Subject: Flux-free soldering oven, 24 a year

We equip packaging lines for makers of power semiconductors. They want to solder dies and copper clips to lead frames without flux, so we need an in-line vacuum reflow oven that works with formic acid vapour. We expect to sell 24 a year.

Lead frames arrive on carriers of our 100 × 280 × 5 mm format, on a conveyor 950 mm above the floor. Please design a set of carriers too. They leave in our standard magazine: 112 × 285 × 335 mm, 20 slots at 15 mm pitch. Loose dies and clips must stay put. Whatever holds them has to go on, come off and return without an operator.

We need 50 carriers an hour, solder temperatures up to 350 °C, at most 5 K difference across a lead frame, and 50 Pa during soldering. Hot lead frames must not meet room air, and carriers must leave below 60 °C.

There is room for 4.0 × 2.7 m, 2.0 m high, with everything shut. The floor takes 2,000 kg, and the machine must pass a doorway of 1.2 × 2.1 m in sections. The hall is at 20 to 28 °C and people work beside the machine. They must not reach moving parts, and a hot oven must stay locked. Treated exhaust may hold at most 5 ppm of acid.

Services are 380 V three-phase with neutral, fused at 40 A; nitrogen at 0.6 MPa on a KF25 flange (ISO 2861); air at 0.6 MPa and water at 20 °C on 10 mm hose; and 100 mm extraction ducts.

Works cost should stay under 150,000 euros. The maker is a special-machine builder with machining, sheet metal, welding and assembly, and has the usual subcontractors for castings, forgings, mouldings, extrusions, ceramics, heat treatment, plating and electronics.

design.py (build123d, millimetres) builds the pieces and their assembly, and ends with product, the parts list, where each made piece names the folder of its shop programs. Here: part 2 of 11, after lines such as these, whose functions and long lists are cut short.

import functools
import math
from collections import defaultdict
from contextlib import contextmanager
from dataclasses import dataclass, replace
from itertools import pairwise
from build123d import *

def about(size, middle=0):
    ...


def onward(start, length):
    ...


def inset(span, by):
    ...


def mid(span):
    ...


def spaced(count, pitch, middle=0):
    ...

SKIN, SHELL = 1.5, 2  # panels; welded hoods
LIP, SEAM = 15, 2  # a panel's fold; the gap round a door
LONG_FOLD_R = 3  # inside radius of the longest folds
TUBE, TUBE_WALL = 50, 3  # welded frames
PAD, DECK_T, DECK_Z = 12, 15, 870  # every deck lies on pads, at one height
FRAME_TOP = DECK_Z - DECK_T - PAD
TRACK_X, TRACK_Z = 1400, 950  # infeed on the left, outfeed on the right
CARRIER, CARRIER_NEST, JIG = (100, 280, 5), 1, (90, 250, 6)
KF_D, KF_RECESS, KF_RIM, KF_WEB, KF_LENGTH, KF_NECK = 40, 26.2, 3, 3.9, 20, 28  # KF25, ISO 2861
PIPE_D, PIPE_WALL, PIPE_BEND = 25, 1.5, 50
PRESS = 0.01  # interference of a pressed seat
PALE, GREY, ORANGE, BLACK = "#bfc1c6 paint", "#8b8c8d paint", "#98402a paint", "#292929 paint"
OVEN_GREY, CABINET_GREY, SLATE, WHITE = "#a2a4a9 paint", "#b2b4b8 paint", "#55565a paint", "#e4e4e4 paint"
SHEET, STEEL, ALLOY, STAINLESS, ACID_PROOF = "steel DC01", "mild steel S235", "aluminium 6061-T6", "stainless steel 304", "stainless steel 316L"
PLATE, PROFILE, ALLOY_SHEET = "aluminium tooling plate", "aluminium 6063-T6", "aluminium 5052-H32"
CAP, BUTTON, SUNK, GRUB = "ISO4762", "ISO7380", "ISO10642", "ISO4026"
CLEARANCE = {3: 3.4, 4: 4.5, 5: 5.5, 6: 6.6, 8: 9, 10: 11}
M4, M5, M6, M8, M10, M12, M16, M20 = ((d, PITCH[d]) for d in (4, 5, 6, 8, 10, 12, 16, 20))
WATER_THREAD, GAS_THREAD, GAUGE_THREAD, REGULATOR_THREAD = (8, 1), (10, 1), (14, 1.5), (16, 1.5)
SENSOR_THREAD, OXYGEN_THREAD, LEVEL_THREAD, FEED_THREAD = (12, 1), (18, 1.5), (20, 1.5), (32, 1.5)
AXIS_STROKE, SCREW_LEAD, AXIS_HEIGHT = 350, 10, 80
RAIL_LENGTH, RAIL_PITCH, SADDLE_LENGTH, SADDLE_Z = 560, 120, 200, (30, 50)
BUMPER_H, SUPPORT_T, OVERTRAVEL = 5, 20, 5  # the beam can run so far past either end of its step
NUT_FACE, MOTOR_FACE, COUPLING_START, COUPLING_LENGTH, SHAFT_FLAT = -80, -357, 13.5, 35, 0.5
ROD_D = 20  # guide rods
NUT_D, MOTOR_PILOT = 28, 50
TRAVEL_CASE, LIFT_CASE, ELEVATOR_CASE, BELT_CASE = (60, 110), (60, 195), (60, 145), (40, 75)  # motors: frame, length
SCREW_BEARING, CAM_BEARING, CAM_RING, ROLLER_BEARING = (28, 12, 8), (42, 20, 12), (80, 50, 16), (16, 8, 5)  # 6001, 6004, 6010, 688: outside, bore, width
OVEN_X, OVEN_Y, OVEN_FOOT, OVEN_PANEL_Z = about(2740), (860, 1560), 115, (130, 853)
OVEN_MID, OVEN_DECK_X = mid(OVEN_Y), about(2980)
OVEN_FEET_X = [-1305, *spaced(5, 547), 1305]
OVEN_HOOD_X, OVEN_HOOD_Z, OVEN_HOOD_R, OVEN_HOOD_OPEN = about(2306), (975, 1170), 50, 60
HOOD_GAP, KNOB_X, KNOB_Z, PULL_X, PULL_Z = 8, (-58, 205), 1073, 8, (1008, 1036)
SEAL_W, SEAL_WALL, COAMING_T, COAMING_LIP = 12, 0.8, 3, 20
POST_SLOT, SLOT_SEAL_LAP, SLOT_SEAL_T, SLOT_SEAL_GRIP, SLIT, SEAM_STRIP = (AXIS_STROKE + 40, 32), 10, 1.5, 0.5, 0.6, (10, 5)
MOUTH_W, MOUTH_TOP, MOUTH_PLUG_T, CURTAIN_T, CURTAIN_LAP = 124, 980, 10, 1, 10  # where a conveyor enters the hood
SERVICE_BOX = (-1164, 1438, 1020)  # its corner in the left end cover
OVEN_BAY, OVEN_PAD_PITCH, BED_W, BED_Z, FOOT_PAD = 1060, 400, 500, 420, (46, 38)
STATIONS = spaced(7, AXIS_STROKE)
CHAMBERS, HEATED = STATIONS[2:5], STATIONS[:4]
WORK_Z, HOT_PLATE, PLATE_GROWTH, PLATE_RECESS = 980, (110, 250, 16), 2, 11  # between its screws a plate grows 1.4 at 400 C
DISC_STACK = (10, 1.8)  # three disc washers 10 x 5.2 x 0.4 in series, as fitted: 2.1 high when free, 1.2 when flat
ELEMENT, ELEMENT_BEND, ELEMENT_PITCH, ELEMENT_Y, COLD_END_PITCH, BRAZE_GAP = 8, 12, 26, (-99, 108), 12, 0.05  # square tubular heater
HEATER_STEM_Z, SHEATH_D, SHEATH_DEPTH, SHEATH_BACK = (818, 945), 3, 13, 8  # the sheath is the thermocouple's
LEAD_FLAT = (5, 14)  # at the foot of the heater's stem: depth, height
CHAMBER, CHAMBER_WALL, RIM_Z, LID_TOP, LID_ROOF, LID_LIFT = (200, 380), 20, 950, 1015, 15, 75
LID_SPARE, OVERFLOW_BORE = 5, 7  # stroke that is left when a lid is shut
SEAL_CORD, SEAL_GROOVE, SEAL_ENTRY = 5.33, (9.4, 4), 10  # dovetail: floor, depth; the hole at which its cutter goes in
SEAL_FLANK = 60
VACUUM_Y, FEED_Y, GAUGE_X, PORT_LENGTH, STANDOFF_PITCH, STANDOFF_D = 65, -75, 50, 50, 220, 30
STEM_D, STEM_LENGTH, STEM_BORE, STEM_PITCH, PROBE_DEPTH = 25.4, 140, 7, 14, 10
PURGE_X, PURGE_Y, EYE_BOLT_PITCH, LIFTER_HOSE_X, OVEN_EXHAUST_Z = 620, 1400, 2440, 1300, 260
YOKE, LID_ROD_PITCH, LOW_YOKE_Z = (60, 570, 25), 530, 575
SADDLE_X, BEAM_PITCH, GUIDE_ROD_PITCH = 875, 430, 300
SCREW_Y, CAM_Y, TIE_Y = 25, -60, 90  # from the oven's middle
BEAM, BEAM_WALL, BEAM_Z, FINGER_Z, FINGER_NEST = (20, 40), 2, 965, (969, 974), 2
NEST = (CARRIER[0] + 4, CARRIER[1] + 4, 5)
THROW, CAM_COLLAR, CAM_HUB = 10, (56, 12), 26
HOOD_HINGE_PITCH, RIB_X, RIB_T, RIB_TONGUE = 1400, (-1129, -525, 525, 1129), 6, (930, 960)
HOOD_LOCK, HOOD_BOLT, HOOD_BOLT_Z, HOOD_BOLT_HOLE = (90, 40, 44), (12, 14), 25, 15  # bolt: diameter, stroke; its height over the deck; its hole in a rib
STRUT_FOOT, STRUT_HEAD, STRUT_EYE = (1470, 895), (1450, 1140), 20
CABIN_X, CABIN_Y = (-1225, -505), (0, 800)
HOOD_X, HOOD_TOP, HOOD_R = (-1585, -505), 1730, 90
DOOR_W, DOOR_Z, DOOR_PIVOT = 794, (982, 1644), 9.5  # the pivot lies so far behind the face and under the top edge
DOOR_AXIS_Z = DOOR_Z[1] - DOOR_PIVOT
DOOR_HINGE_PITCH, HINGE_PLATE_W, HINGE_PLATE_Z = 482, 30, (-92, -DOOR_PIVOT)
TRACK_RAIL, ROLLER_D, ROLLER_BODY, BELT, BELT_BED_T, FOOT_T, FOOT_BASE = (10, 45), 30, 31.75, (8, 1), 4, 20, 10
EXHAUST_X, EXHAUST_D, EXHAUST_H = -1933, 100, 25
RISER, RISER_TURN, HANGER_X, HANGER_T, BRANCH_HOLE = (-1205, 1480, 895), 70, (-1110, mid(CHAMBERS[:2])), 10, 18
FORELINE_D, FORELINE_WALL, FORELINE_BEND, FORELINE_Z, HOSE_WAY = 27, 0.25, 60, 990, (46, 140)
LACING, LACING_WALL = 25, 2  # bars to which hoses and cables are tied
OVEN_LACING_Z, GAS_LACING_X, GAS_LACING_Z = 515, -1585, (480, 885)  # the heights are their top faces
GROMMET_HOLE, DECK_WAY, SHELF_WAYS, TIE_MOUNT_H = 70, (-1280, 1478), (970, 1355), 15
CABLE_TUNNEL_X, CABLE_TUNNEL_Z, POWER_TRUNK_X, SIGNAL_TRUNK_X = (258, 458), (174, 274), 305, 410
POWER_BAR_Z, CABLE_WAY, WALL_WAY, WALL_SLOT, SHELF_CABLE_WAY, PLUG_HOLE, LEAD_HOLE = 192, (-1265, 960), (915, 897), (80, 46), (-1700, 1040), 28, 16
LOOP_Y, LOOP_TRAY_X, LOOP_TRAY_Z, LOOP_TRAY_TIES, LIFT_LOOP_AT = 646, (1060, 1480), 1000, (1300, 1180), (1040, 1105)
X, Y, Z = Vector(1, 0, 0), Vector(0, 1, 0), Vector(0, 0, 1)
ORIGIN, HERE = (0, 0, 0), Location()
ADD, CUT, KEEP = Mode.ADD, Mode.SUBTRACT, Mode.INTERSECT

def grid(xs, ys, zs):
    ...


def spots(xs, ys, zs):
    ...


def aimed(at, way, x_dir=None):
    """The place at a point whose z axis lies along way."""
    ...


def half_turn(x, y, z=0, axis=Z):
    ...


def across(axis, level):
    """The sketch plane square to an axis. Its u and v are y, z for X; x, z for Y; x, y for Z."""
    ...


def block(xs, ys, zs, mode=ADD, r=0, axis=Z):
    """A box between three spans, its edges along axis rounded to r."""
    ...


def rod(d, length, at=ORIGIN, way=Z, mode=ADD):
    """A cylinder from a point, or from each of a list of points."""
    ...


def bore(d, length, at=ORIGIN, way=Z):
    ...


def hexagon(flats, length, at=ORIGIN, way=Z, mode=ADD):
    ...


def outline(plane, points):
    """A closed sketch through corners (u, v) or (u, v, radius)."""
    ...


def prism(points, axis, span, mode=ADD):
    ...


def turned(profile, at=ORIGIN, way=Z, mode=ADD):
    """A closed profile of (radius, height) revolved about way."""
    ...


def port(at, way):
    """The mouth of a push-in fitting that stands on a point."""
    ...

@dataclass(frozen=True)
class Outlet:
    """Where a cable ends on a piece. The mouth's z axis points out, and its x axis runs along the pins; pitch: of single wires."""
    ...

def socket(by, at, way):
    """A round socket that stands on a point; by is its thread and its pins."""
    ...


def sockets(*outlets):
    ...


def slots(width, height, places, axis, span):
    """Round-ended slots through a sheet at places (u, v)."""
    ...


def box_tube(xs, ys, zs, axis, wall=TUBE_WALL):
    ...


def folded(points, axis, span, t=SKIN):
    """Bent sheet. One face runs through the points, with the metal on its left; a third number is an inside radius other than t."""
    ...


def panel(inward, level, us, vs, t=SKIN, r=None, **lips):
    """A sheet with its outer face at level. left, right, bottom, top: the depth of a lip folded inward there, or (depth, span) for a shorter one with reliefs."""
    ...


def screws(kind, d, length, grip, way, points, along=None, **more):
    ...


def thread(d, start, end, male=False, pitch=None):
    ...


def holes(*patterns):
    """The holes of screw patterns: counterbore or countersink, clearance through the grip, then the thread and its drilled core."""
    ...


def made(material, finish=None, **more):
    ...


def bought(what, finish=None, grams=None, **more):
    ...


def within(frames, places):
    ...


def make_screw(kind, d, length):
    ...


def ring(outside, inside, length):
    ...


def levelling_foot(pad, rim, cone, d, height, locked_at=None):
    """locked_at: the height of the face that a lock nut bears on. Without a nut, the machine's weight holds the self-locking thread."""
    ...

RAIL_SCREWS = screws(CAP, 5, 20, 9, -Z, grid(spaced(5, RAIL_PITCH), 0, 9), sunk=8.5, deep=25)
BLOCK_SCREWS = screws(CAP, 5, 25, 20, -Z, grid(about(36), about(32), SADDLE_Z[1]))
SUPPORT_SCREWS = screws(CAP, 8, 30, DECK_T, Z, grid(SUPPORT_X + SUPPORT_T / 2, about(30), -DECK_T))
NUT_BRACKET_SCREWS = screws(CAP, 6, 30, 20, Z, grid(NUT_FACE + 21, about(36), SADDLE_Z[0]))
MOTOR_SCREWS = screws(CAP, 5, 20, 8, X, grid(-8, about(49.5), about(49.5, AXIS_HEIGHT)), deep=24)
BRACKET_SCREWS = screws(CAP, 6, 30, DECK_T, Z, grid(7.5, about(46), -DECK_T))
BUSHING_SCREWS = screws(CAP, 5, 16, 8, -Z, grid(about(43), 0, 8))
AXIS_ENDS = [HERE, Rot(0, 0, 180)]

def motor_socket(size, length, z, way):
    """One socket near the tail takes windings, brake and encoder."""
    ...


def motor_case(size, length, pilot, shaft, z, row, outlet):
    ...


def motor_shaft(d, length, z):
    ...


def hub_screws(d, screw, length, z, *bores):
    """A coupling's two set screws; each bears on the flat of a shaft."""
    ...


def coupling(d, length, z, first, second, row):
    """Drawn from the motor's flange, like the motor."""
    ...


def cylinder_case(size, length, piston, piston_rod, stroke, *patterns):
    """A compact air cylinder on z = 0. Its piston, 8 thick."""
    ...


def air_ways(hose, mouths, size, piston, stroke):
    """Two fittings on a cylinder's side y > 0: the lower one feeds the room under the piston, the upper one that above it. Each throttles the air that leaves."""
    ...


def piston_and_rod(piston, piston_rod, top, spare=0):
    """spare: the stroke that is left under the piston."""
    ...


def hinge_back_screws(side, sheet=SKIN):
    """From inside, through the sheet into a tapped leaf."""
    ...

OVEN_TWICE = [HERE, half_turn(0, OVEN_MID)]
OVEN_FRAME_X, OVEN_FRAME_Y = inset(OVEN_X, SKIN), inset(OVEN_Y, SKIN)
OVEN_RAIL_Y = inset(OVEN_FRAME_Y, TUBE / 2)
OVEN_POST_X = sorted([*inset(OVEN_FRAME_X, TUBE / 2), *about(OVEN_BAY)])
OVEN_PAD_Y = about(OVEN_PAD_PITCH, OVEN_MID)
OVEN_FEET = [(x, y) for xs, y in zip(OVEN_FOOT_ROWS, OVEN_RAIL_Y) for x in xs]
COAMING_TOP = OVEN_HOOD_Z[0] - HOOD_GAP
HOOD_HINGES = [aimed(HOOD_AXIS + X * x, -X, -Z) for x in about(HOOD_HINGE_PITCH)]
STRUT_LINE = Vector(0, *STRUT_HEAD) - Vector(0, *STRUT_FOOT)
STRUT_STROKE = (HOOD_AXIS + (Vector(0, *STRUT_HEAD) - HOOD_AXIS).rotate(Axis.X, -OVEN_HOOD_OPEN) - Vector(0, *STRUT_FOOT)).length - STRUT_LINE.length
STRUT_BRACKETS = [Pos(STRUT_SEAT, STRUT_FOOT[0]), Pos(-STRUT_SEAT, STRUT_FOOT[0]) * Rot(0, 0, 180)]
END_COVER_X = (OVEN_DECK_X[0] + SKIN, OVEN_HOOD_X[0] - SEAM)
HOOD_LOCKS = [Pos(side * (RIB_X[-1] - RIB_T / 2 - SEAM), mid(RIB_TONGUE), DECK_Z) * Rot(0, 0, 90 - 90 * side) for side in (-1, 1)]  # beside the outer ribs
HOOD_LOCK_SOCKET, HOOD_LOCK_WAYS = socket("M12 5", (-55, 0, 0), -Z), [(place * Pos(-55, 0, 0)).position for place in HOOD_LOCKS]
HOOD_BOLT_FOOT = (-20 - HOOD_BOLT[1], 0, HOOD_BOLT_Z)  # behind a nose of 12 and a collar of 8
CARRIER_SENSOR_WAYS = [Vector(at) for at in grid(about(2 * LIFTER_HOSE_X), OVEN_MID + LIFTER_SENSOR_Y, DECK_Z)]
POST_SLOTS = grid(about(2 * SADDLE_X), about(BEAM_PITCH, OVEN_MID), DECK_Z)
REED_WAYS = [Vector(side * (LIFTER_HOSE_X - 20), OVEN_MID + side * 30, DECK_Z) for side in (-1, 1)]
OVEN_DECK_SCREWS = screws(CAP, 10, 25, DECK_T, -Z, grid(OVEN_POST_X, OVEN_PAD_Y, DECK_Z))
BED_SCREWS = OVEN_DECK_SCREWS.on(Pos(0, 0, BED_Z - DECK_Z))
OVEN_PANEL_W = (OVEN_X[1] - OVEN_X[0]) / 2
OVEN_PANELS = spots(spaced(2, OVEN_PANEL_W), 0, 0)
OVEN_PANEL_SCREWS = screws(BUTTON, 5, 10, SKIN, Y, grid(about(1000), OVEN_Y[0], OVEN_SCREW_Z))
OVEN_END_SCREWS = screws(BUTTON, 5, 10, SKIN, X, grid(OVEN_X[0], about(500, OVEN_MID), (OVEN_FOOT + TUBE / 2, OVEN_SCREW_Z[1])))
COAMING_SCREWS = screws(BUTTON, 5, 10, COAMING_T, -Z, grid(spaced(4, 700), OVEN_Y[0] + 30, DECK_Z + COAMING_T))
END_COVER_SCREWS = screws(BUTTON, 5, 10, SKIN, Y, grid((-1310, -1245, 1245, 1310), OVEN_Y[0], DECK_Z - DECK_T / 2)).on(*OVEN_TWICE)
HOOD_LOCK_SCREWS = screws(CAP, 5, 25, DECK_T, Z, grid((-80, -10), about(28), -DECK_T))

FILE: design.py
KNOB_SCREWS = screws(BUTTON, 8, 20, SKIN, Z, [(0, 0, -SKIN)])
KNOBS = [aimed(point, -Y) for point in grid(KNOB_X, OVEN_Y[0], KNOB_Z)]
STRUT_BRACKET_SCREWS = screws(CAP, 6, 20, 10, -Z, grid(10, about(44), DECK_Z + 10), deep=26)


@made(STEEL, SLATE)
def make_oven_bottom_rail():
    with BuildPart() as part:
        box_tube(OVEN_FRAME_X, about(TUBE, OVEN_RAIL_Y[0]), onward(OVEN_FOOT, TUBE), X)
        bore(22, TUBE_WALL, grid(OVEN_FEET_X, OVEN_RAIL_Y[0], OVEN_FOOT))
        holes(OVEN_PANEL_SCREWS.on(*OVEN_PANELS))
    return part.part


@made(STEEL, SLATE)
def make_oven_top_rail():
    with BuildPart() as part:
        box_tube(OVEN_FRAME_X, about(TUBE, OVEN_RAIL_Y[0]), (FRAME_TOP - TUBE, FRAME_TOP), X)
        holes(OVEN_PANEL_SCREWS.on(*OVEN_PANELS))
    return part.part


@made(STEEL, SLATE)
def make_oven_post():
    with BuildPart() as part:
        box_tube(about(TUBE), about(TUBE), (0, FRAME_TOP - OVEN_FOOT - 2 * TUBE), Z)
    return part.part


@made(STEEL, SLATE)
def make_oven_cross_rail():
    with BuildPart() as part:
        box_tube(about(TUBE, OVEN_POST_X[0]), inset(OVEN_FRAME_Y, TUBE), onward(OVEN_FOOT, TUBE), Y)
        holes(OVEN_END_SCREWS)
    return part.part


@made(STEEL, SLATE)
def make_oven_pad_bar():
    """Welded on a cross rail and skimmed level; bed and deck are screwed to these"""
    with BuildPart() as part:
        block(about(TUBE - 20), about(OVEN_PAD_PITCH + TUBE), (0, PAD))
        bore(M10[0], PAD, grid(0, about(OVEN_PAD_PITCH), 0))
    return part.part


@made(STEEL, SLATE)
def make_oven_lacing_bar():
    """Welded along the posts; the rear one carries the hoses, the front ones power and signal cables"""
    with BuildPart() as part:
        box_tube(inset(OVEN_FRAME_X, 10), onward(OVEN_FRAME_Y[0] + TUBE, LACING), (OVEN_LACING_Z - LACING, OVEN_LACING_Z), X, LACING_WALL)
    return part.part


@made(STEEL, BLACK)
def make_foot_pad():
    with BuildPart() as part:
        block(*map(about, FOOT_PAD), (-PAD, 0), r=3)
        bore(M20[0], PAD, way=-Z)
    return part.part


@made(SHEET, SLATE)
def make_oven_floor():
    """Welded under the bottom rails: it guards the drives from below, and catches leaking water"""
    zs = onward(OVEN_FOOT, -SKIN)
    with BuildPart() as part:
        block(OVEN_POST_X[::3], OVEN_RAIL_Y, zs, r=5)
        with BuildSketch(across(Z, OVEN_FOOT)):
            with Locations(*OVEN_FEET):
                RectangleRounded(*[size + 2 * SEAM for size in FOOT_PAD], 5)
        extrude(amount=-SKIN, mode=CUT)
    return part.part


@bought("levelling foot M20 x 100 with lock nut, cone 90", "blackened steel", 860, threads=[thread(20, (0, 0, OVEN_FOOT - PAD), (0, 0, 130), True)])
def make_oven_foot():
    return levelling_foot(90, 9, 30, 20, 130, OVEN_FOOT - PAD)


@made(SHEET, OVEN_GREY)
def make_oven_panel():
    with BuildPart() as part:
        panel(Y, OVEN_Y[0], about(OVEN_PANEL_W - SEAM), OVEN_PANEL_Z, top=LIP)
        slots(70, 6, [(x, z) for x in spaced(4, 85) for z in spaced(5, 16, 700)], Y, onward(OVEN_Y[0], SKIN))  # vents
        holes(OVEN_PANEL_SCREWS)
    return part.part


@made(SHEET, OVEN_GREY)
def make_oven_cable_panel():
    """The cable tunnel ends at its opening"""
    shift = OVEN_PANELS[1].position.X
    with BuildPart() as part:
        add(make_oven_panel())
        tunnel_opening([x - shift for x in CABLE_TUNNEL_X], OVEN_Y[0])
    return part.part


def tunnel_opening(xs, y):
    block(inset(xs, SHELL), onward(y, SKIN), inset(CABLE_TUNNEL_Z, SHELL), CUT, 4, Y)


@made(SHEET, OVEN_GREY)
def make_oven_end_panel():
    with BuildPart() as part:
        panel(X, OVEN_X[0], inset(OVEN_FRAME_Y, 0.5), OVEN_PANEL_Z, top=(10, inset(OVEN_Y, TUBE)))
        holes(OVEN_END_SCREWS)
    return part.part


@made(SHEET, OVEN_GREY)
def make_oven_exhaust_panel():
    """The house extraction draws 100 m3/h from the base here, so that the vents only let air in"""
    with BuildPart() as part:
        add(make_oven_end_panel())
        bore(EXHAUST_D + 0.2, SKIN, (OVEN_X[0], OVEN_MID, OVEN_EXHAUST_Z), X)
    return part.part


@made(PLATE, "aluminium")
def make_oven_deck():
    zs = (DECK_Z - DECK_T, DECK_Z)
    with BuildPart() as part:
        block(inset(OVEN_DECK_X, SKIN + 0.5), OVEN_FRAME_Y, zs)
        slots(*POST_SLOT, [at[:2] for at in POST_SLOTS], Z, zs)
        bore(ROD_D + 4, DECK_T, grid(CHAMBERS, about(LID_ROD_PITCH, OVEN_MID), zs[0]))
        bore(KF_D + 10, DECK_T, [place.position for place in within(CHAMBER_PLACES, PORTS)], -Z)
        bore(math.ceil(STEM_D), DECK_T, [place.position + (0, FEED_Y, zs[0]) for place in OPEN_PLACES])  # stems of the open plates
        bore(PLUG_HOLE, DECK_T, [INFEED.plug_way, OUTFEED.plug_way, *HOOD_LOCK_WAYS], -Z)
        bore(LEAD_HOLE, DECK_T, [*REED_WAYS, *CARRIER_SENSOR_WAYS], -Z)
        bore(KF_D + 6, DECK_T, (*RISER[:2], zs[0]))
        bore(GROMMET_HOLE, DECK_T, [(*DECK_WAY, zs[0]), (*CABLE_WAY, zs[0])])
        bore(LEAD_HOLE, DECK_T, grid(about(2 * LIFTER_HOSE_X), OVEN_MID, zs[0]))
        bore(GAUGE_THREAD[0], DECK_T, PURGE.position)
        bore(OXYGEN_THREAD[0], DECK_T, OXYGEN_PORT.position)
        bore(M6[0], DECK_T, [(mount.position.X, mount.position.Y, zs[0]) for mount in TIE_MOUNTS])
        bore(M12[0], DECK_T, grid(about(EYE_BOLT_PITCH), about(OVEN_PAD_PITCH / 2, OVEN_MID), zs[0]))  # for eye bolts
        holes(OVEN_DECK_SCREWS, COAMING_SCREWS.on(*OVEN_TWICE), END_COVER_SCREWS, STRUT_BRACKET_SCREWS.on(*STRUT_BRACKETS))
        holes(TUB_SCREWS.on(*CHAMBER_PLACES), BUSHING_SCREWS.on(*LID_BUSHINGS), OPEN_PLATE_SCREWS.on(*OPEN_PLACES), LIFTER_SCREWS.on(*LIFTERS))
        holes(INFEED.foot_screws(), OUTFEED.foot_screws(), HANGER_SCREW.on(*HANGERS), MANIFOLD_CAP_SCREW, HOOD_LOCK_SCREWS.on(*HOOD_LOCKS))
    return part.part


@made(STEEL, OVEN_GREY)
def make_coaming():
    """The rear one takes the gas springs' pull through the hood's hinges."""
    y = OVEN_Y[0]
    with BuildPart() as part:
        folded([(y + COAMING_LIP, COAMING_TOP), (y, COAMING_TOP), (y, DECK_Z), (y + 40, DECK_Z)], X, OVEN_HOOD_X, COAMING_T)
        holes(COAMING_SCREWS, hinge_back_screws(1, COAMING_T).on(*HOOD_HINGES).on(OVEN_TWICE[1]))
    return part.part


@made("silicone", "black rubber")
def make_hood_seal():
    """A hollow D strip, 10 high when free; drawn as the hood's weight squeezes it"""
    with BuildPart() as part:
        for by, mode in ((0, ADD), (SEAL_WALL, CUT)):
            (front, back), (foot, top), r = inset(onward(OVEN_Y[0] + 4, SEAL_W), by), inset(onward(COAMING_TOP, HOOD_GAP), by), 3 - by
            prism([(front, foot), (back, foot), (back, top, r), (front, top, r)], X, OVEN_HOOD_X, mode)
    return part.part


def oven_arch(foot):
    (front, back), top, r = OVEN_Y, OVEN_HOOD_Z[1], OVEN_HOOD_R - SKIN
    return [(back, foot, LONG_FOLD_R), (back, top, r), (front, top, r), (front, foot, LONG_FOLD_R)]


@made(SHEET, OVEN_GREY)
def make_oven_hood():
    foot = OVEN_HOOD_Z[0]
    with BuildPart() as part:
        folded([(OVEN_Y[1] - LIP, foot), *oven_arch(foot), (OVEN_Y[0] + LIP, foot)], X, OVEN_HOOD_X)
        holes(KNOB_SCREWS.on(*KNOBS), hinge_back_screws(-1).on(*HOOD_HINGES))
    return part.part


@made(STEEL, OVEN_GREY)
def make_hood_rib():
    """Its leg stiffens the hood's front; the outer two take the locks' bolts"""
    (front, back), top, r = OVEN_FRAME_Y, OVEN_HOOD_Z[1] - SKIN, OVEN_HOOD_R - SKIN
    knee, tip = OVEN_HOOD_Z[0] + 10, DECK_Z + 10
    leg = [(front, knee), (front + 25, knee), (RIB_TONGUE[0], tip, 5), (RIB_TONGUE[1], tip, 5), (RIB_TONGUE[1], tip + 25, 20), (front + 45, knee + 30, 20), (front + 45, top - 50, 20)]
    with BuildPart() as part:
        prism([(back, top - 50), (back, top, r), (front, top, r), *leg], X, about(RIB_T))
        bore(M6[0], RIB_T, (-RIB_T / 2, *STRUT_HEAD), X)
        bore(HOOD_BOLT_HOLE, RIB_T, (-RIB_T / 2, mid(RIB_TONGUE), DECK_Z + HOOD_BOLT_Z), X)
    return part.part


HOOD_LOCK_UNIT = "guard-locking interlock switch 3000 N, bevelled spring bolt 12 withdrawn by 24 V 5 W, senses hood and bolt"


@bought(HOOD_LOCK_UNIT, BLACK, 520, threads=HOOD_LOCK_SCREWS.threads())
def make_hood_lock():
    """It holds without power; the controller withdraws the bolt when the plates are cold. The bolt leaves by the face x = 0"""
    d, stroke = HOOD_BOLT
    with BuildPart() as part:
        block((-HOOD_LOCK[0], 0), about(HOOD_LOCK[1]), (0, HOOD_LOCK[2]), r=2)
        sockets(HOOD_LOCK_SOCKET)
        bore(20, stroke + 8, HOOD_BOLT_FOOT, X)
        bore(d + 0.06, stroke + 20, HOOD_BOLT_FOOT, X)
        holes(HOOD_LOCK_SCREWS)
    return part.part


@bought(HOOD_LOCK_UNIT, "steel", 40)
def make_hood_bolt():
    """Drawn withdrawn. A rib that comes down on its bevel pushes it in, so that the hood also shuts without power"""
    (d, stroke), top = HOOD_BOLT, HOOD_BOLT_Z + HOOD_BOLT[0] / 2
    with BuildPart() as part:
        rod(d, stroke + 20, HOOD_BOLT_FOOT, X)
        rod(19.94, 8, HOOD_BOLT_FOOT, X)
        prism([(1 - stroke, top), (0, top - 11), (0, top + 1), (1 - stroke, top + 1)], Y, about(d + 2), CUT)
    return part.part


@made(SHEET, GREY)
def make_hood_pull():
    with BuildPart() as part:
        folded([(PULL_X + 34, PULL_Z[0]), (PULL_X + 18, PULL_Z[1]), (PULL_X - 18, PULL_Z[1]), (PULL_X - 34, PULL_Z[0])], Y, onward(OVEN_Y[0], -18), 3)
    return part.part


@bought("mushroom knob 44, M8 bush", "black plastic", 40, threads=KNOB_SCREWS.threads())
def make_hood_knob():
    with BuildPart() as part:
        turned([(0, 0), (11, 0), (9, 20, 6), (22, 26, 3), (22, 38, 5), (9, 38), (9, 34), (0, 34)])
        holes(KNOB_SCREWS)
    return part.part


@made(SHEET, OVEN_GREY)
def make_end_cover_left():
    with BuildPart() as part:
        folded(oven_arch(DECK_Z - DECK_T), X, END_COVER_X)
        block(about(MOUTH_W, -TRACK_X), onward(OVEN_Y[0], SKIN), (DECK_Z - DECK_T, MOUTH_TOP), CUT)
        holes(END_COVER_SCREWS)
    return part.part


@made(SHEET, OVEN_GREY)
def make_end_cover_right():
    with BuildPart() as part:
        mirror(make_end_cover_left(), Plane.YZ)
    return part.part


@made(SHEET, OVEN_GREY)
def make_end_cover_cap():
    with BuildPart() as part:
        prism([(y, z, OVEN_HOOD_R * bool(r)) for y, z, *r in oven_arch(DECK_Z - DECK_T)], X, onward(OVEN_DECK_X[0], SKIN))
    return part.part


@made(SHEET, OVEN_GREY)
def make_slotted_cover_cap():
    width = HOSE_WAY[0]
    with BuildPart() as part:
        add(make_end_cover_cap())
        block(onward(OVEN_DECK_X[0], SKIN), about(width, RISER[1]), (FRAME_TOP - width, FORELINE_Z + width / 2), CUT, width, X)
        block(onward(OVEN_DECK_X[0], SKIN), about(WALL_SLOT[0], WALL_WAY[0]), (FRAME_TOP - width, WALL_WAY[1] + 17), CUT, 15, X)
    return part.part


# The seals below leave the hood about 7,000 mm2 of gaps, through which 400 l/min of nitrogen go out at 1 m/s, most of it into the extracted base.
@made(SHEET, OVEN_GREY)
def make_service_box():
    """Walls the foreline and the hoses off from the hood, on their way from the gas cabinet into the base"""
    right, front, top = SERVICE_BOX
    xs, ys, depth, corner = (END_COVER_X[0], right), (front, OVEN_FRAME_Y[1]), top - DECK_Z, 2 * SKIN + 0.5
    with BuildPart() as part:
        panel(-Z, top, xs, ys, bottom=(depth, (xs[0], right - corner)), right=(depth, (front + corner, ys[1])))
        block(onward(right, -corner), onward(front, corner), onward(top, -SKIN), CUT)
    return part.part


@bought("self-adhesive silicone sponge strip 10 x 5, 1240 long", "black rubber", 25, material="silicone")
def make_seam_strip():
    """Runs round the inside of an end cover's edge, and bridges the seam to the hood."""
    (front, back), top, r = OVEN_FRAME_Y, OVEN_HOOD_Z[1] - SKIN, OVEN_HOOD_R - SKIN - SEAM_STRIP[1]
    with BuildPart() as part:
        folded([(back, DECK_Z), (back, top, r), (front, top, r), (front, DECK_Z)], X, onward(OVEN_HOOD_X[0], -SEAM_STRIP[0]), SEAM_STRIP[1])
    return part.part


@made("silicone", "black rubber")
def make_slot_seal():
    """Covers a slot in the deck. The hole's edge presses on the beam's parked post, which parts the lips as it travels"""
    zs = (0, SLOT_SEAL_T)
    with BuildPart() as part:
        block(*[about(size + 2 * SLOT_SEAL_LAP) for size in POST_SLOT], zs, r=SLOT_SEAL_LAP)
        block(about(POST_SLOT[0]), about(SLIT), zs, CUT)
        bore(ROD_D - 2 * SLOT_SEAL_GRIP, SLOT_SEAL_T)
    return part.part


@made("silicone", "black rubber")
def make_mouth_plug():
    """Fills a conveyor's mouth under the bed; it is notched for the belts' lower runs"""
    outside, half, rail, run = MOUTH_W / 2 + CURTAIN_LAP, INFEED.half, RAIL_TOP - TRACK_RAIL[1], INFEED.axle - ROLLER_D / 2
    side = [(outside, DECK_Z), (outside, rail), (half, rail), (half, run - 4), (half - 12, run - 4), (half - 12, run + 2), (half, run + 2), (half, INFEED.bed_z[0])]
    with BuildPart() as part:
        prism(side + [(-x, z) for x, z in side[::-1]], Y, (0, MOUTH_PLUG_T))
    return part.part


@made("silicone", "black rubber")
def make_mouth_curtain():
    """Its fringe hangs down to the belts; a carrier lifts it with the cover jig"""
    ys, hem = (0, CURTAIN_T), TRACK_Z + 0.5
    with BuildPart() as part:
        block(about(MOUTH_W + 2 * CURTAIN_LAP), ys, (RAIL_TOP + 0.5, MOUTH_TOP + 2 * CURTAIN_LAP))
        block(about(CARRIER[0]), ys, (hem, MOUTH_TOP))
        for x in spaced(6, CARRIER[0] / 5):
            block(about(SLIT, x), ys, (hem, MOUTH_TOP), CUT)
    return part.part


@made("silicone", "black rubber")
def make_cable_comb():
    """Closes the cap's slot round the power and the signal cables"""
    xs, top = onward(END_COVER_X[0], MOUTH_PLUG_T), WALL_WAY[1] + WALL_SLOT[1] / 2
    with BuildPart() as part:
        block(xs, about(WALL_SLOT[0] + CURTAIN_LAP, WALL_WAY[0]), (DECK_Z, top))
        for y, width in zip(about(34, WALL_WAY[0]), (22, 28)):
            slots(width, 2 * (top - DECK_Z - TIE_MOUNT_H + 2), [(y, top)], X, xs)
    return part.part


@made(ALLOY, "aluminium")
def make_strut_bracket():
    top = STRUT_FOOT[1] + 12
    with BuildPart() as part:
        prism([(-31, DECK_Z), (31, DECK_Z), (31, DECK_Z + 10), (12, DECK_Z + 10, 4.5), (12, top, 6), (-12, top, 6), (-12, DECK_Z + 10, 4.5), (-31, DECK_Z + 10)], X, (0, 20))
        bore(M6[0], 20, (0, 0, STRUT_FOOT[1]), X)
        holes(STRUT_BRACKET_SCREWS)
    return part.part


@bought("shoulder screw 8 x 20, M6", "blackened steel", 15, threads=[thread(6, ORIGIN, (0, 0, -10), True)])
def make_strut_pin():
    with BuildPart() as part:
        turned([(0, -10), (3, -10), (3, 0), (4, 0), (4, STRUT_EYE), (6.5, STRUT_EYE), (6.5, STRUT_EYE + 5.5), (0, STRUT_EYE + 5.5)])
        hexagon(4, 3, (0, 0, STRUT_EYE + 5.5), -Z, CUT)
    return part.part


def strut_eye(z):
    start = (0.1 - STRUT_EYE / 2, 0, z)
    rod(16, STRUT_EYE - 0.2, start, X)
    bore(8.1, STRUT_EYE, start, X)


@bought("gas spring 8/18, 500 N, with eyes", "chrome", 60)
def make_strut_rod():
    with BuildPart() as part:
        rod(8, 110 + STRUT_STROKE)
        rod(14.9, 8, (0, 0, 110 + STRUT_STROKE))
        strut_eye(0)
    return part.part


@bought("gas spring 8/18, 500 N, with eyes", BLACK, 110)
def make_strut_tube():
    with BuildPart() as part:
        turned([(4.05, 100), (9, 100), (9, STRUT_LINE.length - 26), (4, STRUT_LINE.length - 24), (4, STRUT_LINE.length), (0, STRUT_LINE.length), (0, 205), (7.5, 205), (7.5, 110), (4.05, 110)])
        strut_eye(STRUT_LINE.length)
    return part.part


# ==== Oven: chambers and plates, each drawn about the middle of its station ====
CHAMBER_PLACES = spots(CHAMBERS, OVEN_MID, 0)
LIDS_UP = {f"lid {number}": LID_LIFT for number, _ in enumerate(CHAMBERS, 1)}
OPEN_PLACES = spots([x for x in STATIONS if x not in CHAMBERS], OVEN_MID, 0)
VACUUM_VALVES = [f"vacuum valve {number}" for number, _ in enumerate(CHAMBERS, 1)]
PORTS = [aimed((x, y, DECK_Z), -Z) for x, y in ((0, VACUUM_Y), (0, FEED_Y), (GAUGE_X, 0), (-GAUGE_X, 0))]  # vacuum, stem, gauge, gas
FEED_PORT, GAUGE_PORT, GAS_PORT = PORTS[1:]
LID_BUSHINGS = [aimed(point, -Z) for point in grid(CHAMBERS, about(LID_ROD_PITCH, OVEN_MID), DECK_Z - DECK_T)]
PLATE_FOOT, TUB_FLOOR = WORK_Z - HOT_PLATE[2], DECK_Z + CHAMBER_WALL
SHEATH_AT, PLATE_SLOT_AT = (0, FEED_Y - SHEATH_BACK, PLATE_FOOT + SHEATH_DEPTH), (0, (STANDOFF_PITCH - PLATE_GROWTH) / 2)
HEATER_SOCKET = socket("M12 power 3", (0, FEED_Y, HEATER_STEM_Z[0]), -Z)
HEATER_PROBE = Outlet("lead", aimed((0, FEED_Y - STEM_D / 2 + LEAD_FLAT[0], HEATER_STEM_Z[0] + LEAD_FLAT[1] / 2), -Y), 1.3)
DECK_PROPS = [aimed(at, -Z) for at in grid(about(AXIS_STROKE), OVEN_MID, DECK_Z - DECK_T)]
PROP_LENGTH, PROP_SCREW = DECK_Z - DECK_T - BED_Z, screws(CAP, 8, 30, DECK_T, -Z, [(0, 0, DECK_T)])
PROP_SCREWS = PROP_SCREW.on(*within(DECK_PROPS, [Pos(0, 0, PROP_LENGTH)]))
COLD_COVER_T, COLD_CHANNEL, COLD_CHANNEL_DEPTH = 3, (50, 180, 12), 7
SEAL_ENTRY_AT = (0, (CHAMBER[1] - CHAMBER_WALL) / 2, RIM_Z)
STEM_PORTS = [aimed((side * STEM_PITCH / 2, FEED_Y, PLATE_FOOT - STEM_LENGTH), -Z, X * side) for side in (1, -1)]  # water in, water out

TUB_SCREWS = screws(CAP, 8, 30, DECK_T, Z, grid(about(CHAMBER[0] - CHAMBER_WALL), about(300), DECK_Z - DECK_T))
CHAMBER_PLATE_SCREWS = screws(CAP, 5, 90, WORK_Z - 8 - TUB_FLOOR, -Z, grid(0, about(STANDOFF_PITCH), WORK_Z - 8), sunk=8)
OPEN_PLATE_SCREWS = replace(CHAMBER_PLATE_SCREWS, length=110, grip=WORK_Z - 8 - DECK_Z)
LID_SCREWS = screws(CAP, 8, 40, YOKE[2], -Z, grid(0, about(CHAMBER[1] - CHAMBER_WALL), YOKE[2]))
YOKE_SCREWS = screws(CAP, 10, 45, YOKE[2], -Z, grid(0, about(LID_ROD_PITCH), YOKE[2]))
ROD_END_SCREW = screws(CAP, 10, 45, YOKE[2], -Z, [(0, 0, YOKE[2])])
LID_CYLINDER_SCREWS = screws(CAP, 8, 30, DECK_T, Z, grid(about(56.5), about(56.5), -DECK_T))
LID_CYLINDER = "compact air cylinder 63 x 80, ISO 21287, with pilot check valve, two exhaust throttles and two reed switches"
LID_CASE, LID_BORE = 77, 63
LID_AIR, LID_SOCKET = [port(at, Y) for at in grid(0, LID_CASE / 2, (12, 113))], socket("M8 4", (0, -LID_CASE / 2, 50), -Y)


def chamber_ring(by, zs, mode=ADD):
    """The chamber's outline, drawn in by so much."""
    block(inset(about(CHAMBER[0]), by), inset(about(CHAMBER[1]), by), zs, mode, CHAMBER_WALL + 15 - by)


def seal_path():
    with BuildSketch(across(Z, RIM_Z - SEAL_GROOVE[1] + SEAL_CORD / 2)) as path:
        RectangleRounded(CHAMBER[0] - CHAMBER_WALL, CHAMBER[1] - CHAMBER_WALL, CHAMBER_WALL / 2 + 15)
    return path.sketch.wire()


@made(ACID_PROOF)
def make_chamber_tub():
    (floor, depth), path, low = SEAL_GROOVE, seal_path(), -SEAL_CORD / 2
    mouth = floor - 2 * depth / math.tan(math.radians(SEAL_FLANK))
    start = Plane(path @ 0, x_dir=Z.cross(path % 0), z_dir=path % 0)
    with BuildPart() as part:
        chamber_ring(0, (DECK_Z, RIM_Z))
        sweep(outline(start, [(-floor / 2, low), (floor / 2, low), (mouth / 2, low + depth), (-mouth / 2, low + depth)]), path, mode=CUT)
        chamber_ring(CHAMBER_WALL, (TUB_FLOOR, RIM_Z), CUT)
        bore(SEAL_ENTRY, depth, SEAL_ENTRY_AT, -Z)
        for place, d in zip(PORTS, (PIPE_D, FEED_THREAD[0], GAUGE_THREAD[0], GAS_THREAD[0])):
            bore(d, CHAMBER_WALL, place.position)
        holes(TUB_SCREWS, CHAMBER_PLATE_SCREWS)
    return part.part


@made(ACID_PROOF)
def make_chamber_lid():
    with BuildPart() as part:
        chamber_ring(0, (RIM_Z, LID_TOP))
        chamber_ring(CHAMBER_WALL, (RIM_Z, LID_TOP - LID_ROOF), CUT)
        holes(LID_SCREWS.on(Pos(0, 0, LID_TOP)))
    return part.part


@bought("O-ring 325 x 5.33, FKM 75", "black rubber", 43, material="rubber FKM")
def make_chamber_seal():
    path = seal_path()
    with BuildPart() as part:
        with BuildSketch(Plane(path @ 0, z_dir=path % 0)):
            Circle(SEAL_CORD / 2)
        sweep(path=path)
    return part.part


def kf_rim(inside):
    """Half section of a KF25 flange with its face on z = 0, from the bore round to the neck."""
    rise = (KF_D - KF_NECK) / 2 * math.tan(math.radians(15))
    return [(inside / 2, 2.5), (KF_RECESS / 2, 2.5), (KF_RECESS / 2, 0), (KF_D / 2, 0), (KF_D / 2, KF_RIM), (KF_NECK / 2, KF_RIM + rise)]


@made(ACID_PROOF)
def make_chamber_port():
    """KF25; its spigot is welded from inside the tub."""
    inside, top = PIPE_D - 2 * PIPE_WALL, PORT_LENGTH + CHAMBER_WALL
    with BuildPart() as part:
        turned([*kf_rim(inside), (KF_NECK / 2, PORT_LENGTH), (PIPE_D / 2 - 0.05, PORT_LENGTH), (PIPE_D / 2 - 0.05, top), (inside / 2, top)])
    return part.part


def plate_blank(zs):
    block(about(HOT_PLATE[0]), about(HOT_PLATE[1]), zs, r=5)
    holes(CHAMBER_PLATE_SCREWS)
    bore(PLATE_RECESS, CHAMBER_PLATE_SCREWS.sunk, [place.position for place in CHAMBER_PLATE_SCREWS.places])


def element_track(width, start):
    """The heater's way under a plate: four runs, the inner two from its stem."""
    end, inner, outer, (near, far) = COLD_END_PITCH / 2, ELEMENT_PITCH / 2, 1.5 * ELEMENT_PITCH, ELEMENT_Y
    side = [(end, start), (end, FEED_Y + 25), (inner, FEED_Y + 50), (inner, far), (outer, far), (outer, near)]
    with BuildSketch(across(Z, PLATE_FOOT + ELEMENT + 2 * BRAZE_GAP)) as track:
        with BuildLine():
            FilletPolyline(*side, *[(-x, y) for x, y in side[::-1]], radius=ELEMENT_BEND)
            offset(amount=width / 2)
        make_face()
    return track.sketch


@made("copper", "nickel")
def make_hot_plate():
    """The screw by the stem locates it; it grows along a slot under the other."""
    with BuildPart() as part:
        plate_blank((PLATE_FOOT, WORK_Z))
        slots(CLEARANCE[5], CLEARANCE[5] + PLATE_GROWTH, [PLATE_SLOT_AT], Z, (PLATE_FOOT, WORK_Z))
        slots(PLATE_RECESS, PLATE_RECESS + PLATE_GROWTH, [PLATE_SLOT_AT], Z, onward(WORK_Z, -CHAMBER_PLATE_SCREWS.sunk))
        extrude(element_track(ELEMENT + 2 * BRAZE_GAP, FEED_Y), HOT_PLATE[2], dir=-Z, mode=CUT)
        bore(SHEATH_D, SHEATH_DEPTH, SHEATH_AT, -Z)
    return part.part


@bought("tubular heater 8 x 8, 316L sheath, 220 V 3 kW, with duplex type K thermocouple for regulator and thermal cut-out, cold ends welded into a 25.4 stem", "stainless steel", 520,
        material=ACID_PROOF)
def make_plate_heater():
    """Brazed into the plate, it needs no gas to give off its 11 W/cm2. Only earthed sheath lies in the chamber; the conductors end in air, under the stem,
    and are sealed there after the furnace. The thermocouple's leads leave from a flat, and fold down on it to pass the coupling."""
    top, start = PLATE_FOOT + ELEMENT + 2 * BRAZE_GAP, FEED_Y + ELEMENT_BEND
    low, high = HEATER_STEM_Z
    with BuildPart() as part:
        extrude(element_track(ELEMENT, start), ELEMENT, dir=-Z)
        for x in about(COLD_END_PITCH):
            corners = [(x, start + 2, top - ELEMENT / 2), (x, FEED_Y, top - ELEMENT / 2), (x, FEED_Y, high - 2)]
            with BuildLine() as centre:
                FilletPolyline(*corners, radius=ELEMENT_BEND)
            with BuildSketch(Plane(corners[0], z_dir=Y)) as section:
                Circle(ELEMENT / 2 - 0.1)
            sweep(section.sketch, centre.wire())
        rod(STEM_D, high - low, (0, FEED_Y, low))
        block(about(STEM_D), onward(FEED_Y - STEM_D / 2, LEAD_FLAT[0]), onward(low, LEAD_FLAT[1]), CUT)
        rod(SHEATH_D - BRAZE_GAP, SHEATH_AT[2] - high, Vector(SHEATH_AT) - Z, -Z)
        sockets(HEATER_SOCKET)
    return part.part


@made("copper", "nickel")
def make_cold_plate():
    pitch, length, width = COLD_CHANNEL
    zs = onward(PLATE_FOOT + COLD_COVER_T, COLD_CHANNEL_DEPTH)
    with BuildPart() as part:
        plate_blank((zs[0], WORK_Z))
        slots(width, length + width, [(x, 0) for x in about(pitch)], Z, zs)
        slots(pitch + width, width, [(0, length / 2)], Z, zs)
        slots((pitch - STEM_PITCH) / 2 + 8, 8, [(x, FEED_Y) for x in about((pitch + STEM_PITCH) / 2)], Z, zs)
    return part.part


@made("copper", "nickel")
def make_cold_plate_cover():
    with BuildPart() as part:
        plate_blank(onward(PLATE_FOOT, COLD_COVER_T))
        bore(STEM_BORE, COLD_COVER_T, grid(about(STEM_PITCH), FEED_Y, PLATE_FOOT))
    return part.part


@made(ACID_PROOF)
def make_water_stem():
    """Leads the water to a cold plate and back, so that no hose lies in the vacuum."""
    with BuildPart() as part:
        rod(STEM_D, STEM_LENGTH)
        chamfer(part.edges().sort_by(Axis.Z)[0], 1)
        bore(STEM_BORE, STEM_LENGTH, grid(about(STEM_PITCH), 0, 0))
        bore(WATER_THREAD[0], 10, grid(about(STEM_PITCH), 0, 0))
    return part.part


def plate_screw(row):
    """Its bore lets the air out of the blind hole. The disc washers press with 110 N, and give way if a standoff rocks as the plate grows."""
    stack = DISC_STACK[1]
    with BuildPart() as part:
        with Locations((0, 0, stack)):
            add(make_screw(row.kind, row.d, row.length))
        rod(*DISC_STACK)
        bore(1.4, row.length + row.d, (0, 0, stack - row.length))
    return part.part


def plate_screw_thread(row):
    tip = DISC_STACK[1] - row.length
    return [thread(row.d, (0, 0, tip + 22), (0, 0, tip), True)]


@bought("vented cap screw M5 x 90, stainless A4, with three captive Inconel disc washers", "stainless steel", 14, threads=plate_screw_thread(CHAMBER_PLATE_SCREWS))
def make_short_plate_screw():
    return plate_screw(CHAMBER_PLATE_SCREWS)


@bought("vented cap screw M5 x 110, stainless A4, with three captive Inconel disc washers", "stainless steel", 17, threads=plate_screw_thread(OPEN_PLATE_SCREWS))
def make_long_plate_screw():
    return plate_screw(OPEN_PLATE_SCREWS)


@made("ceramic steatite")
def make_short_standoff():
    return ring(STANDOFF_D, 8, PLATE_FOOT - TUB_FLOOR)


@made("ceramic steatite")
def make_long_standoff():
    return ring(STANDOFF_D, 8, PLATE_FOOT - DECK_Z)


@made(ALLOY, "aluminium")
def make_lid_yoke():
    """One lies on the lid, and one on the piston rod."""
    with BuildPart() as part:
        block(about(YOKE[0]), about(YOKE[1]), (0, YOKE[2]))
        holes(LID_SCREWS, YOKE_SCREWS, ROD_END_SCREW)
    return part.part


def tapped_rod(length, top, bottom=None):
    """The patterns have the end of their grip on z = 0."""
    with BuildPart() as part:
        rod(ROD_D, length)
        chamfer(part.edges().filter_by(GeomType.CIRCLE), 1)
        holes(top.on(Pos(0, 0, length)), *([bottom.on(Rot(180, 0, 0))] if bottom else []))
    return part.part


@made("hardened shaft steel", "chrome")
def make_lid_rod():
    return tapped_rod(LID_TOP - LOW_YOKE_Z - YOKE[2], ROD_END_SCREW, ROD_END_SCREW)


@made(STAINLESS)
def make_deck_prop():
    """Stands between bed and deck, and bears the lid cylinders' pull."""
    return tapped_rod(PROP_LENGTH, PROP_SCREW)


@bought(LID_CYLINDER, "aluminium", 1250, threads=LID_CYLINDER_SCREWS.threads())
def make_lid_cylinder():
    with BuildPart() as part:
        add(cylinder_case(LID_CASE, 125, LID_BORE, 20, LID_LIFT + LID_SPARE, LID_CYLINDER_SCREWS))
        air_ways(6, LID_AIR, LID_CASE, LID_BORE, LID_LIFT + LID_SPARE)
        sockets(LID_SOCKET)
    return part.part


@bought(LID_CYLINDER, "chrome", 420, threads=ROD_END_SCREW.on(Pos(0, 0, LOW_YOKE_Z - BED_Z)).threads())
def make_lid_piston():
    with BuildPart() as part:
        piston_and_rod(LID_BORE, 20, LOW_YOKE_Z - BED_Z, LID_SPARE)
        holes(ROD_END_SCREW.on(Pos(0, 0, LOW_YOKE_Z - BED_Z)))
    return part.part

# ==== Oven: walking beam; saddles and what they carry are drawn from the bed's top ====
SADDLES = spots(about(2 * SADDLE_X), OVEN_MID, BED_Z)
BEAM_AXIS = SADDLES[0] * Pos(0, SCREW_Y, 0)
BEAM_GUIDES = spots(0, about(BEAM_PITCH), 0)
SADDLE_BUSHINGS = spots(0, about(GUIDE_ROD_PITCH), SADDLE_Z[1])
CAM_SEATS = [Pos(0, CAM_Y, SADDLE_Z[1]) * turn for turn in AXIS_ENDS[::-1]]
LIFT_MOTOR = Pos(SADDLE_LENGTH / 2, CAM_Y, SADDLE_Z[1]) * Rot(0, 0, 180)
CAM_BLOCK_X, CAM_SHAFT_X, CAM_SCREW_X = (28, 48), (-SADDLE_X - 46, SADDLE_X + 68), -14
LIFT_BAR_Z = onward(SADDLE_Z[1] + AXIS_HEIGHT - THROW + CAM_RING[0] / 2, YOKE[2])
GUIDE_ROD_LENGTH, POST_LENGTH = LIFT_BAR_Z[0] - SADDLE_Z[0], BEAM_Z - BED_Z - LIFT_BAR_Z[1]
FINGER_X = spaced(8, AXIS_STROKE)
TRAVEL_SOCKET, LIFT_SOCKET = motor_socket(*TRAVEL_CASE, AXIS_HEIGHT, -Y), motor_socket(*LIFT_CASE, AXIS_HEIGHT, Z)
LIFT_LOOP_WAY = (LIFT_LOOP_AT[0] - 80, LIFT_LOOP_AT[1])
LIFT_TIE_BASE = aimed((LIFT_LOOP_AT[0], OVEN_MID + CAM_Y - LIFT_CASE[0] / 2, BED_Z + 134), -Y, X)

TIE_SCREWS = screws(CAP, 8, 16, TUBE_WALL, -Z, grid(about(140), TIE_Y, SADDLE_Z[1] + TUBE_WALL), sunk=37, deep=24)
CAM_BLOCK_SCREWS = screws(CAP, 8, 40, 20, Z, grid(mid(CAM_BLOCK_X), about(46), -20))
LIFT_BRACKET_SCREWS = screws(CAP, 6, 35, 20, Z, grid(7.5, about(46), -20))
CAM_SET_SCREW = screws(GRUB, 6, 16, 0, Z, [(CAM_SCREW_X, 0, AXIS_HEIGHT - 25)], sunk=15, deep=17)
CAM_HUB_SCREWS = hub_screws(6, 10, COUPLING_LENGTH, AXIS_HEIGHT, 14, ROD_D)
GUIDE_ROD_SCREWS = ROD_END_SCREW.on(*spots(0, about(GUIDE_ROD_PITCH), LIFT_BAR_Z[0]))
POST_FOOT_SCREWS = ROD_END_SCREW.on(*[aimed(point, -Z) for point in grid(0, about(BEAM_PITCH), LIFT_BAR_Z[1])])
POST_TOP_SCREW = screws(CAP, 6, 18, BEAM_WALL, -Z, [(0, 0, BEAM_WALL)], sunk=BEAM[1] - BEAM_WALL)


@made(PLATE, "aluminium")
def make_drive_bed():
    with BuildPart() as part:
        block(inset(OVEN_FRAME_X, 3), about(BED_W, OVEN_MID), onward(BED_Z, -DECK_T))
        bore(M12[0], DECK_T, grid(about(OVEN_BAY - 3 * TUBE), OVEN_PAD_Y, BED_Z), -Z)  # for eye bolts
        bore(CLEARANCE[5], DECK_T, grid(LIFT_LOOP_AT[0], about(16, LIFT_LOOP_AT[1]), BED_Z), -Z)  # the lift motor's cable is tied here, and dives through the slot
        slots(70, 26, [LIFT_LOOP_WAY], Z, onward(BED_Z, -DECK_T))
        holes(BED_SCREWS, PROP_SCREWS, RAIL_SCREWS.on(*within(SADDLES, BEAM_GUIDES)), LID_CYLINDER_SCREWS.on(*spots(CHAMBERS, OVEN_MID, BED_Z)))
        holes(SUPPORT_SCREWS.on(*within(BEAM_AXIS, AXIS_ENDS)), BRACKET_SCREWS.on(BEAM_AXIS * Pos(MOTOR_FACE, 0, 0)), ISLAND_SCREWS.on(ISLAND))
    return part.part


def beam_saddle(length, *patterns):
    with BuildPart() as part:
        block(about(length), about(BEAM_PITCH + 50), SADDLE_Z, r=6)
        bore(ROD_D + 4, 20, [place.position for place in SADDLE_BUSHINGS], -Z)
        holes(BLOCK_SCREWS.on(*BEAM_GUIDES), BUSHING_SCREWS.on(*SADDLE_BUSHINGS), TIE_SCREWS, *patterns)
    return part.part


@made(ALLOY, "aluminium")
def make_screw_saddle():
    return beam_saddle(SADDLE_LENGTH - 2 * OVERTRAVEL, CAM_BLOCK_SCREWS.on(CAM_SEATS[0]), NUT_BRACKET_SCREWS.on(Pos(0, SCREW_Y, 0)))


@made(ALLOY, "aluminium")
def make_motor_saddle():
    return beam_saddle(SADDLE_LENGTH, CAM_BLOCK_SCREWS.on(CAM_SEATS[1]), LIFT_BRACKET_SCREWS.on(LIFT_MOTOR))


@made(STEEL, GREY)
def make_saddle_tie():
    with BuildPart() as part:
        box_tube(about(2 * SADDLE_X + SADDLE_LENGTH - 20), about(40, TIE_Y), onward(SADDLE_Z[1], 40), X)
        holes(TIE_SCREWS.on(*spots(about(2 * SADDLE_X), 0, 0)))
    return part.part


@bought("servo motor 60 frame, 220 V 400 W, 1.27 N m, absolute encoder", BLACK, 1150)
def make_travel_motor():
    return motor_case(*TRAVEL_CASE, MOTOR_PILOT, 14, AXIS_HEIGHT, MOTOR_SCREWS, TRAVEL_SOCKET)


@bought("servo motor 60 frame, 220 V 400 W, 1.27 N m, absolute encoder", "steel", 60)
def make_travel_motor_shaft():
    return motor_shaft(14, 30, AXIS_HEIGHT)


@bought("servo gear motor 60 frame, 220 V 200 W, planetary 20:1, 11 N m, brake 24 V", BLACK, 2300)
def make_lift_motor():
    return motor_case(*LIFT_CASE, MOTOR_PILOT, 14, AXIS_HEIGHT, MOTOR_SCREWS, LIFT_SOCKET)


@bought("servo gear motor 60 frame, 220 V 200 W, planetary 20:1, 11 N m, brake 24 V", "steel", 60)
def make_lift_motor_shaft():
    return motor_shaft(14, 30, AXIS_HEIGHT)


@bought("bellows coupling 40 x 35, bores 14 and 20", "aluminium", 90, threads=CAM_HUB_SCREWS.threads())
def make_cam_coupling():
    return coupling(40, COUPLING_LENGTH, AXIS_HEIGHT, 14, ROD_D, CAM_HUB_SCREWS)


@made("steel C45", "steel")
def make_cam_shaft():
    with BuildPart() as part:
        rod(ROD_D, CAM_SHAFT_X[1] - CAM_SHAFT_X[0], (CAM_SHAFT_X[0], 0, 0), X)
        for x in about(2 * (SADDLE_X + CAM_SCREW_X)):
            block(about(12, x), about(ROD_D), (-ROD_D / 2, 1 - ROD_D / 2), CUT)  # flats for the set screws
        block(onward(CAM_SHAFT_X[1], -16), about(ROD_D), onward(ROD_D / 2, -SHAFT_FLAT), CUT)
    return part.part


@made("steel C45", "blackened steel")
def make_eccentric():
    low, (start, end) = AXIS_HEIGHT - THROW, about(CAM_RING[2])
    with BuildPart() as part:
        rod(*CAM_COLLAR, (start, 0, low), -X)
        rod(CAM_RING[1] + PRESS, CAM_RING[2], (start, 0, low), X)
        chamfer(part.edges().sort_by(Axis.X)[-1], 1)
        rod(CAM_HUB, CAM_BLOCK_X[0] - end, (end, 0, AXIS_HEIGHT), X)
        bore(ROD_D + 0.02, 60, (-25, 0, AXIS_HEIGHT), X)
        holes(CAM_SET_SCREW)
    return part.part


@bought("BEARING 6010")
def make_cam_ring():
    """A ball bearing whose outer ring rolls under the lift bar; drawn as one ring"""
    return ring(*CAM_RING)


@made(ALLOY, "aluminium")
def make_cam_block():
    with BuildPart() as part:
        block(CAM_BLOCK_X, about(70), (0, AXIS_HEIGHT + 30))
        bore(CAM_BEARING[0] - PRESS, CAM_BEARING[2], (CAM_BLOCK_X[0], 0, AXIS_HEIGHT), X)
        bore(36, 20, (CAM_BLOCK_X[0], 0, AXIS_HEIGHT), X)
        holes(CAM_BLOCK_SCREWS)
    return part.part


@bought("BEARING 6004")
def make_cam_bearing_outer():
    return ring(CAM_BEARING[0], 27.1, CAM_BEARING[2])


@bought("BEARING 6004")
def make_cam_bearing_inner():
    return ring(27, *CAM_BEARING[1:])


@made("steel C45", "blackened steel")
def make_lift_bar():
    with BuildPart() as part:
        block(about(40), about(BEAM_PITCH + 40), LIFT_BAR_Z)
        holes(GUIDE_ROD_SCREWS, POST_FOOT_SCREWS)
    return part.part


@made("hardened shaft steel", "chrome")
def make_lift_guide_rod():
    return tapped_rod(GUIDE_ROD_LENGTH, ROD_END_SCREW)


@made(STAINLESS)
def make_beam_post():
    return tapped_rod(POST_LENGTH, POST_TOP_SCREW, ROD_END_SCREW)


@made(STAINLESS)
def make_walking_beam():
    with BuildPart() as part:
        box_tube(about(2 * FINGER_X[-1] + 60), about(BEAM[0], -BEAM_PITCH / 2), onward(BEAM_Z, BEAM[1]), X, BEAM_WALL)
        holes(POST_TOP_SCREW.on(*spots(about(2 * SADDLE_X), -BEAM_PITCH / 2, BEAM_Z)))
    return part.part


@made(STAINLESS)
def make_beam_finger():
    """Reaches under a carrier's end; its nest keeps the carrier from sliding off."""
    root, tip, half = (BEAM[0] - BEAM_PITCH) / 2, -HOT_PLATE[1] / 2 - 3, NEST[0] / 2 + 5
    with BuildPart() as part:
        prism([(-20, root), (20, root), (half, tip - 22, 10), (half, tip), (-half, tip), (-half, tip - 22, 10)], Z, FINGER_Z)
        block(about(NEST[0]), about(NEST[1]), onward(FINGER_Z[1], -FINGER_NEST), CUT, NEST[2])
    return part.part


# ==== Cabins ====
CABINS = [HERE, half_turn(0, mid(CABIN_Y))]
BASE_TWICE = [HERE, half_turn(mid(CABIN_X), mid(CABIN_Y))]
DOORS = spots([mid(HOOD_X), -mid(HOOD_X)], DOOR_PIVOT, DOOR_AXIS_Z)
DOOR_HINGES = spots(about(DOOR_HINGE_PITCH), 0, 0)
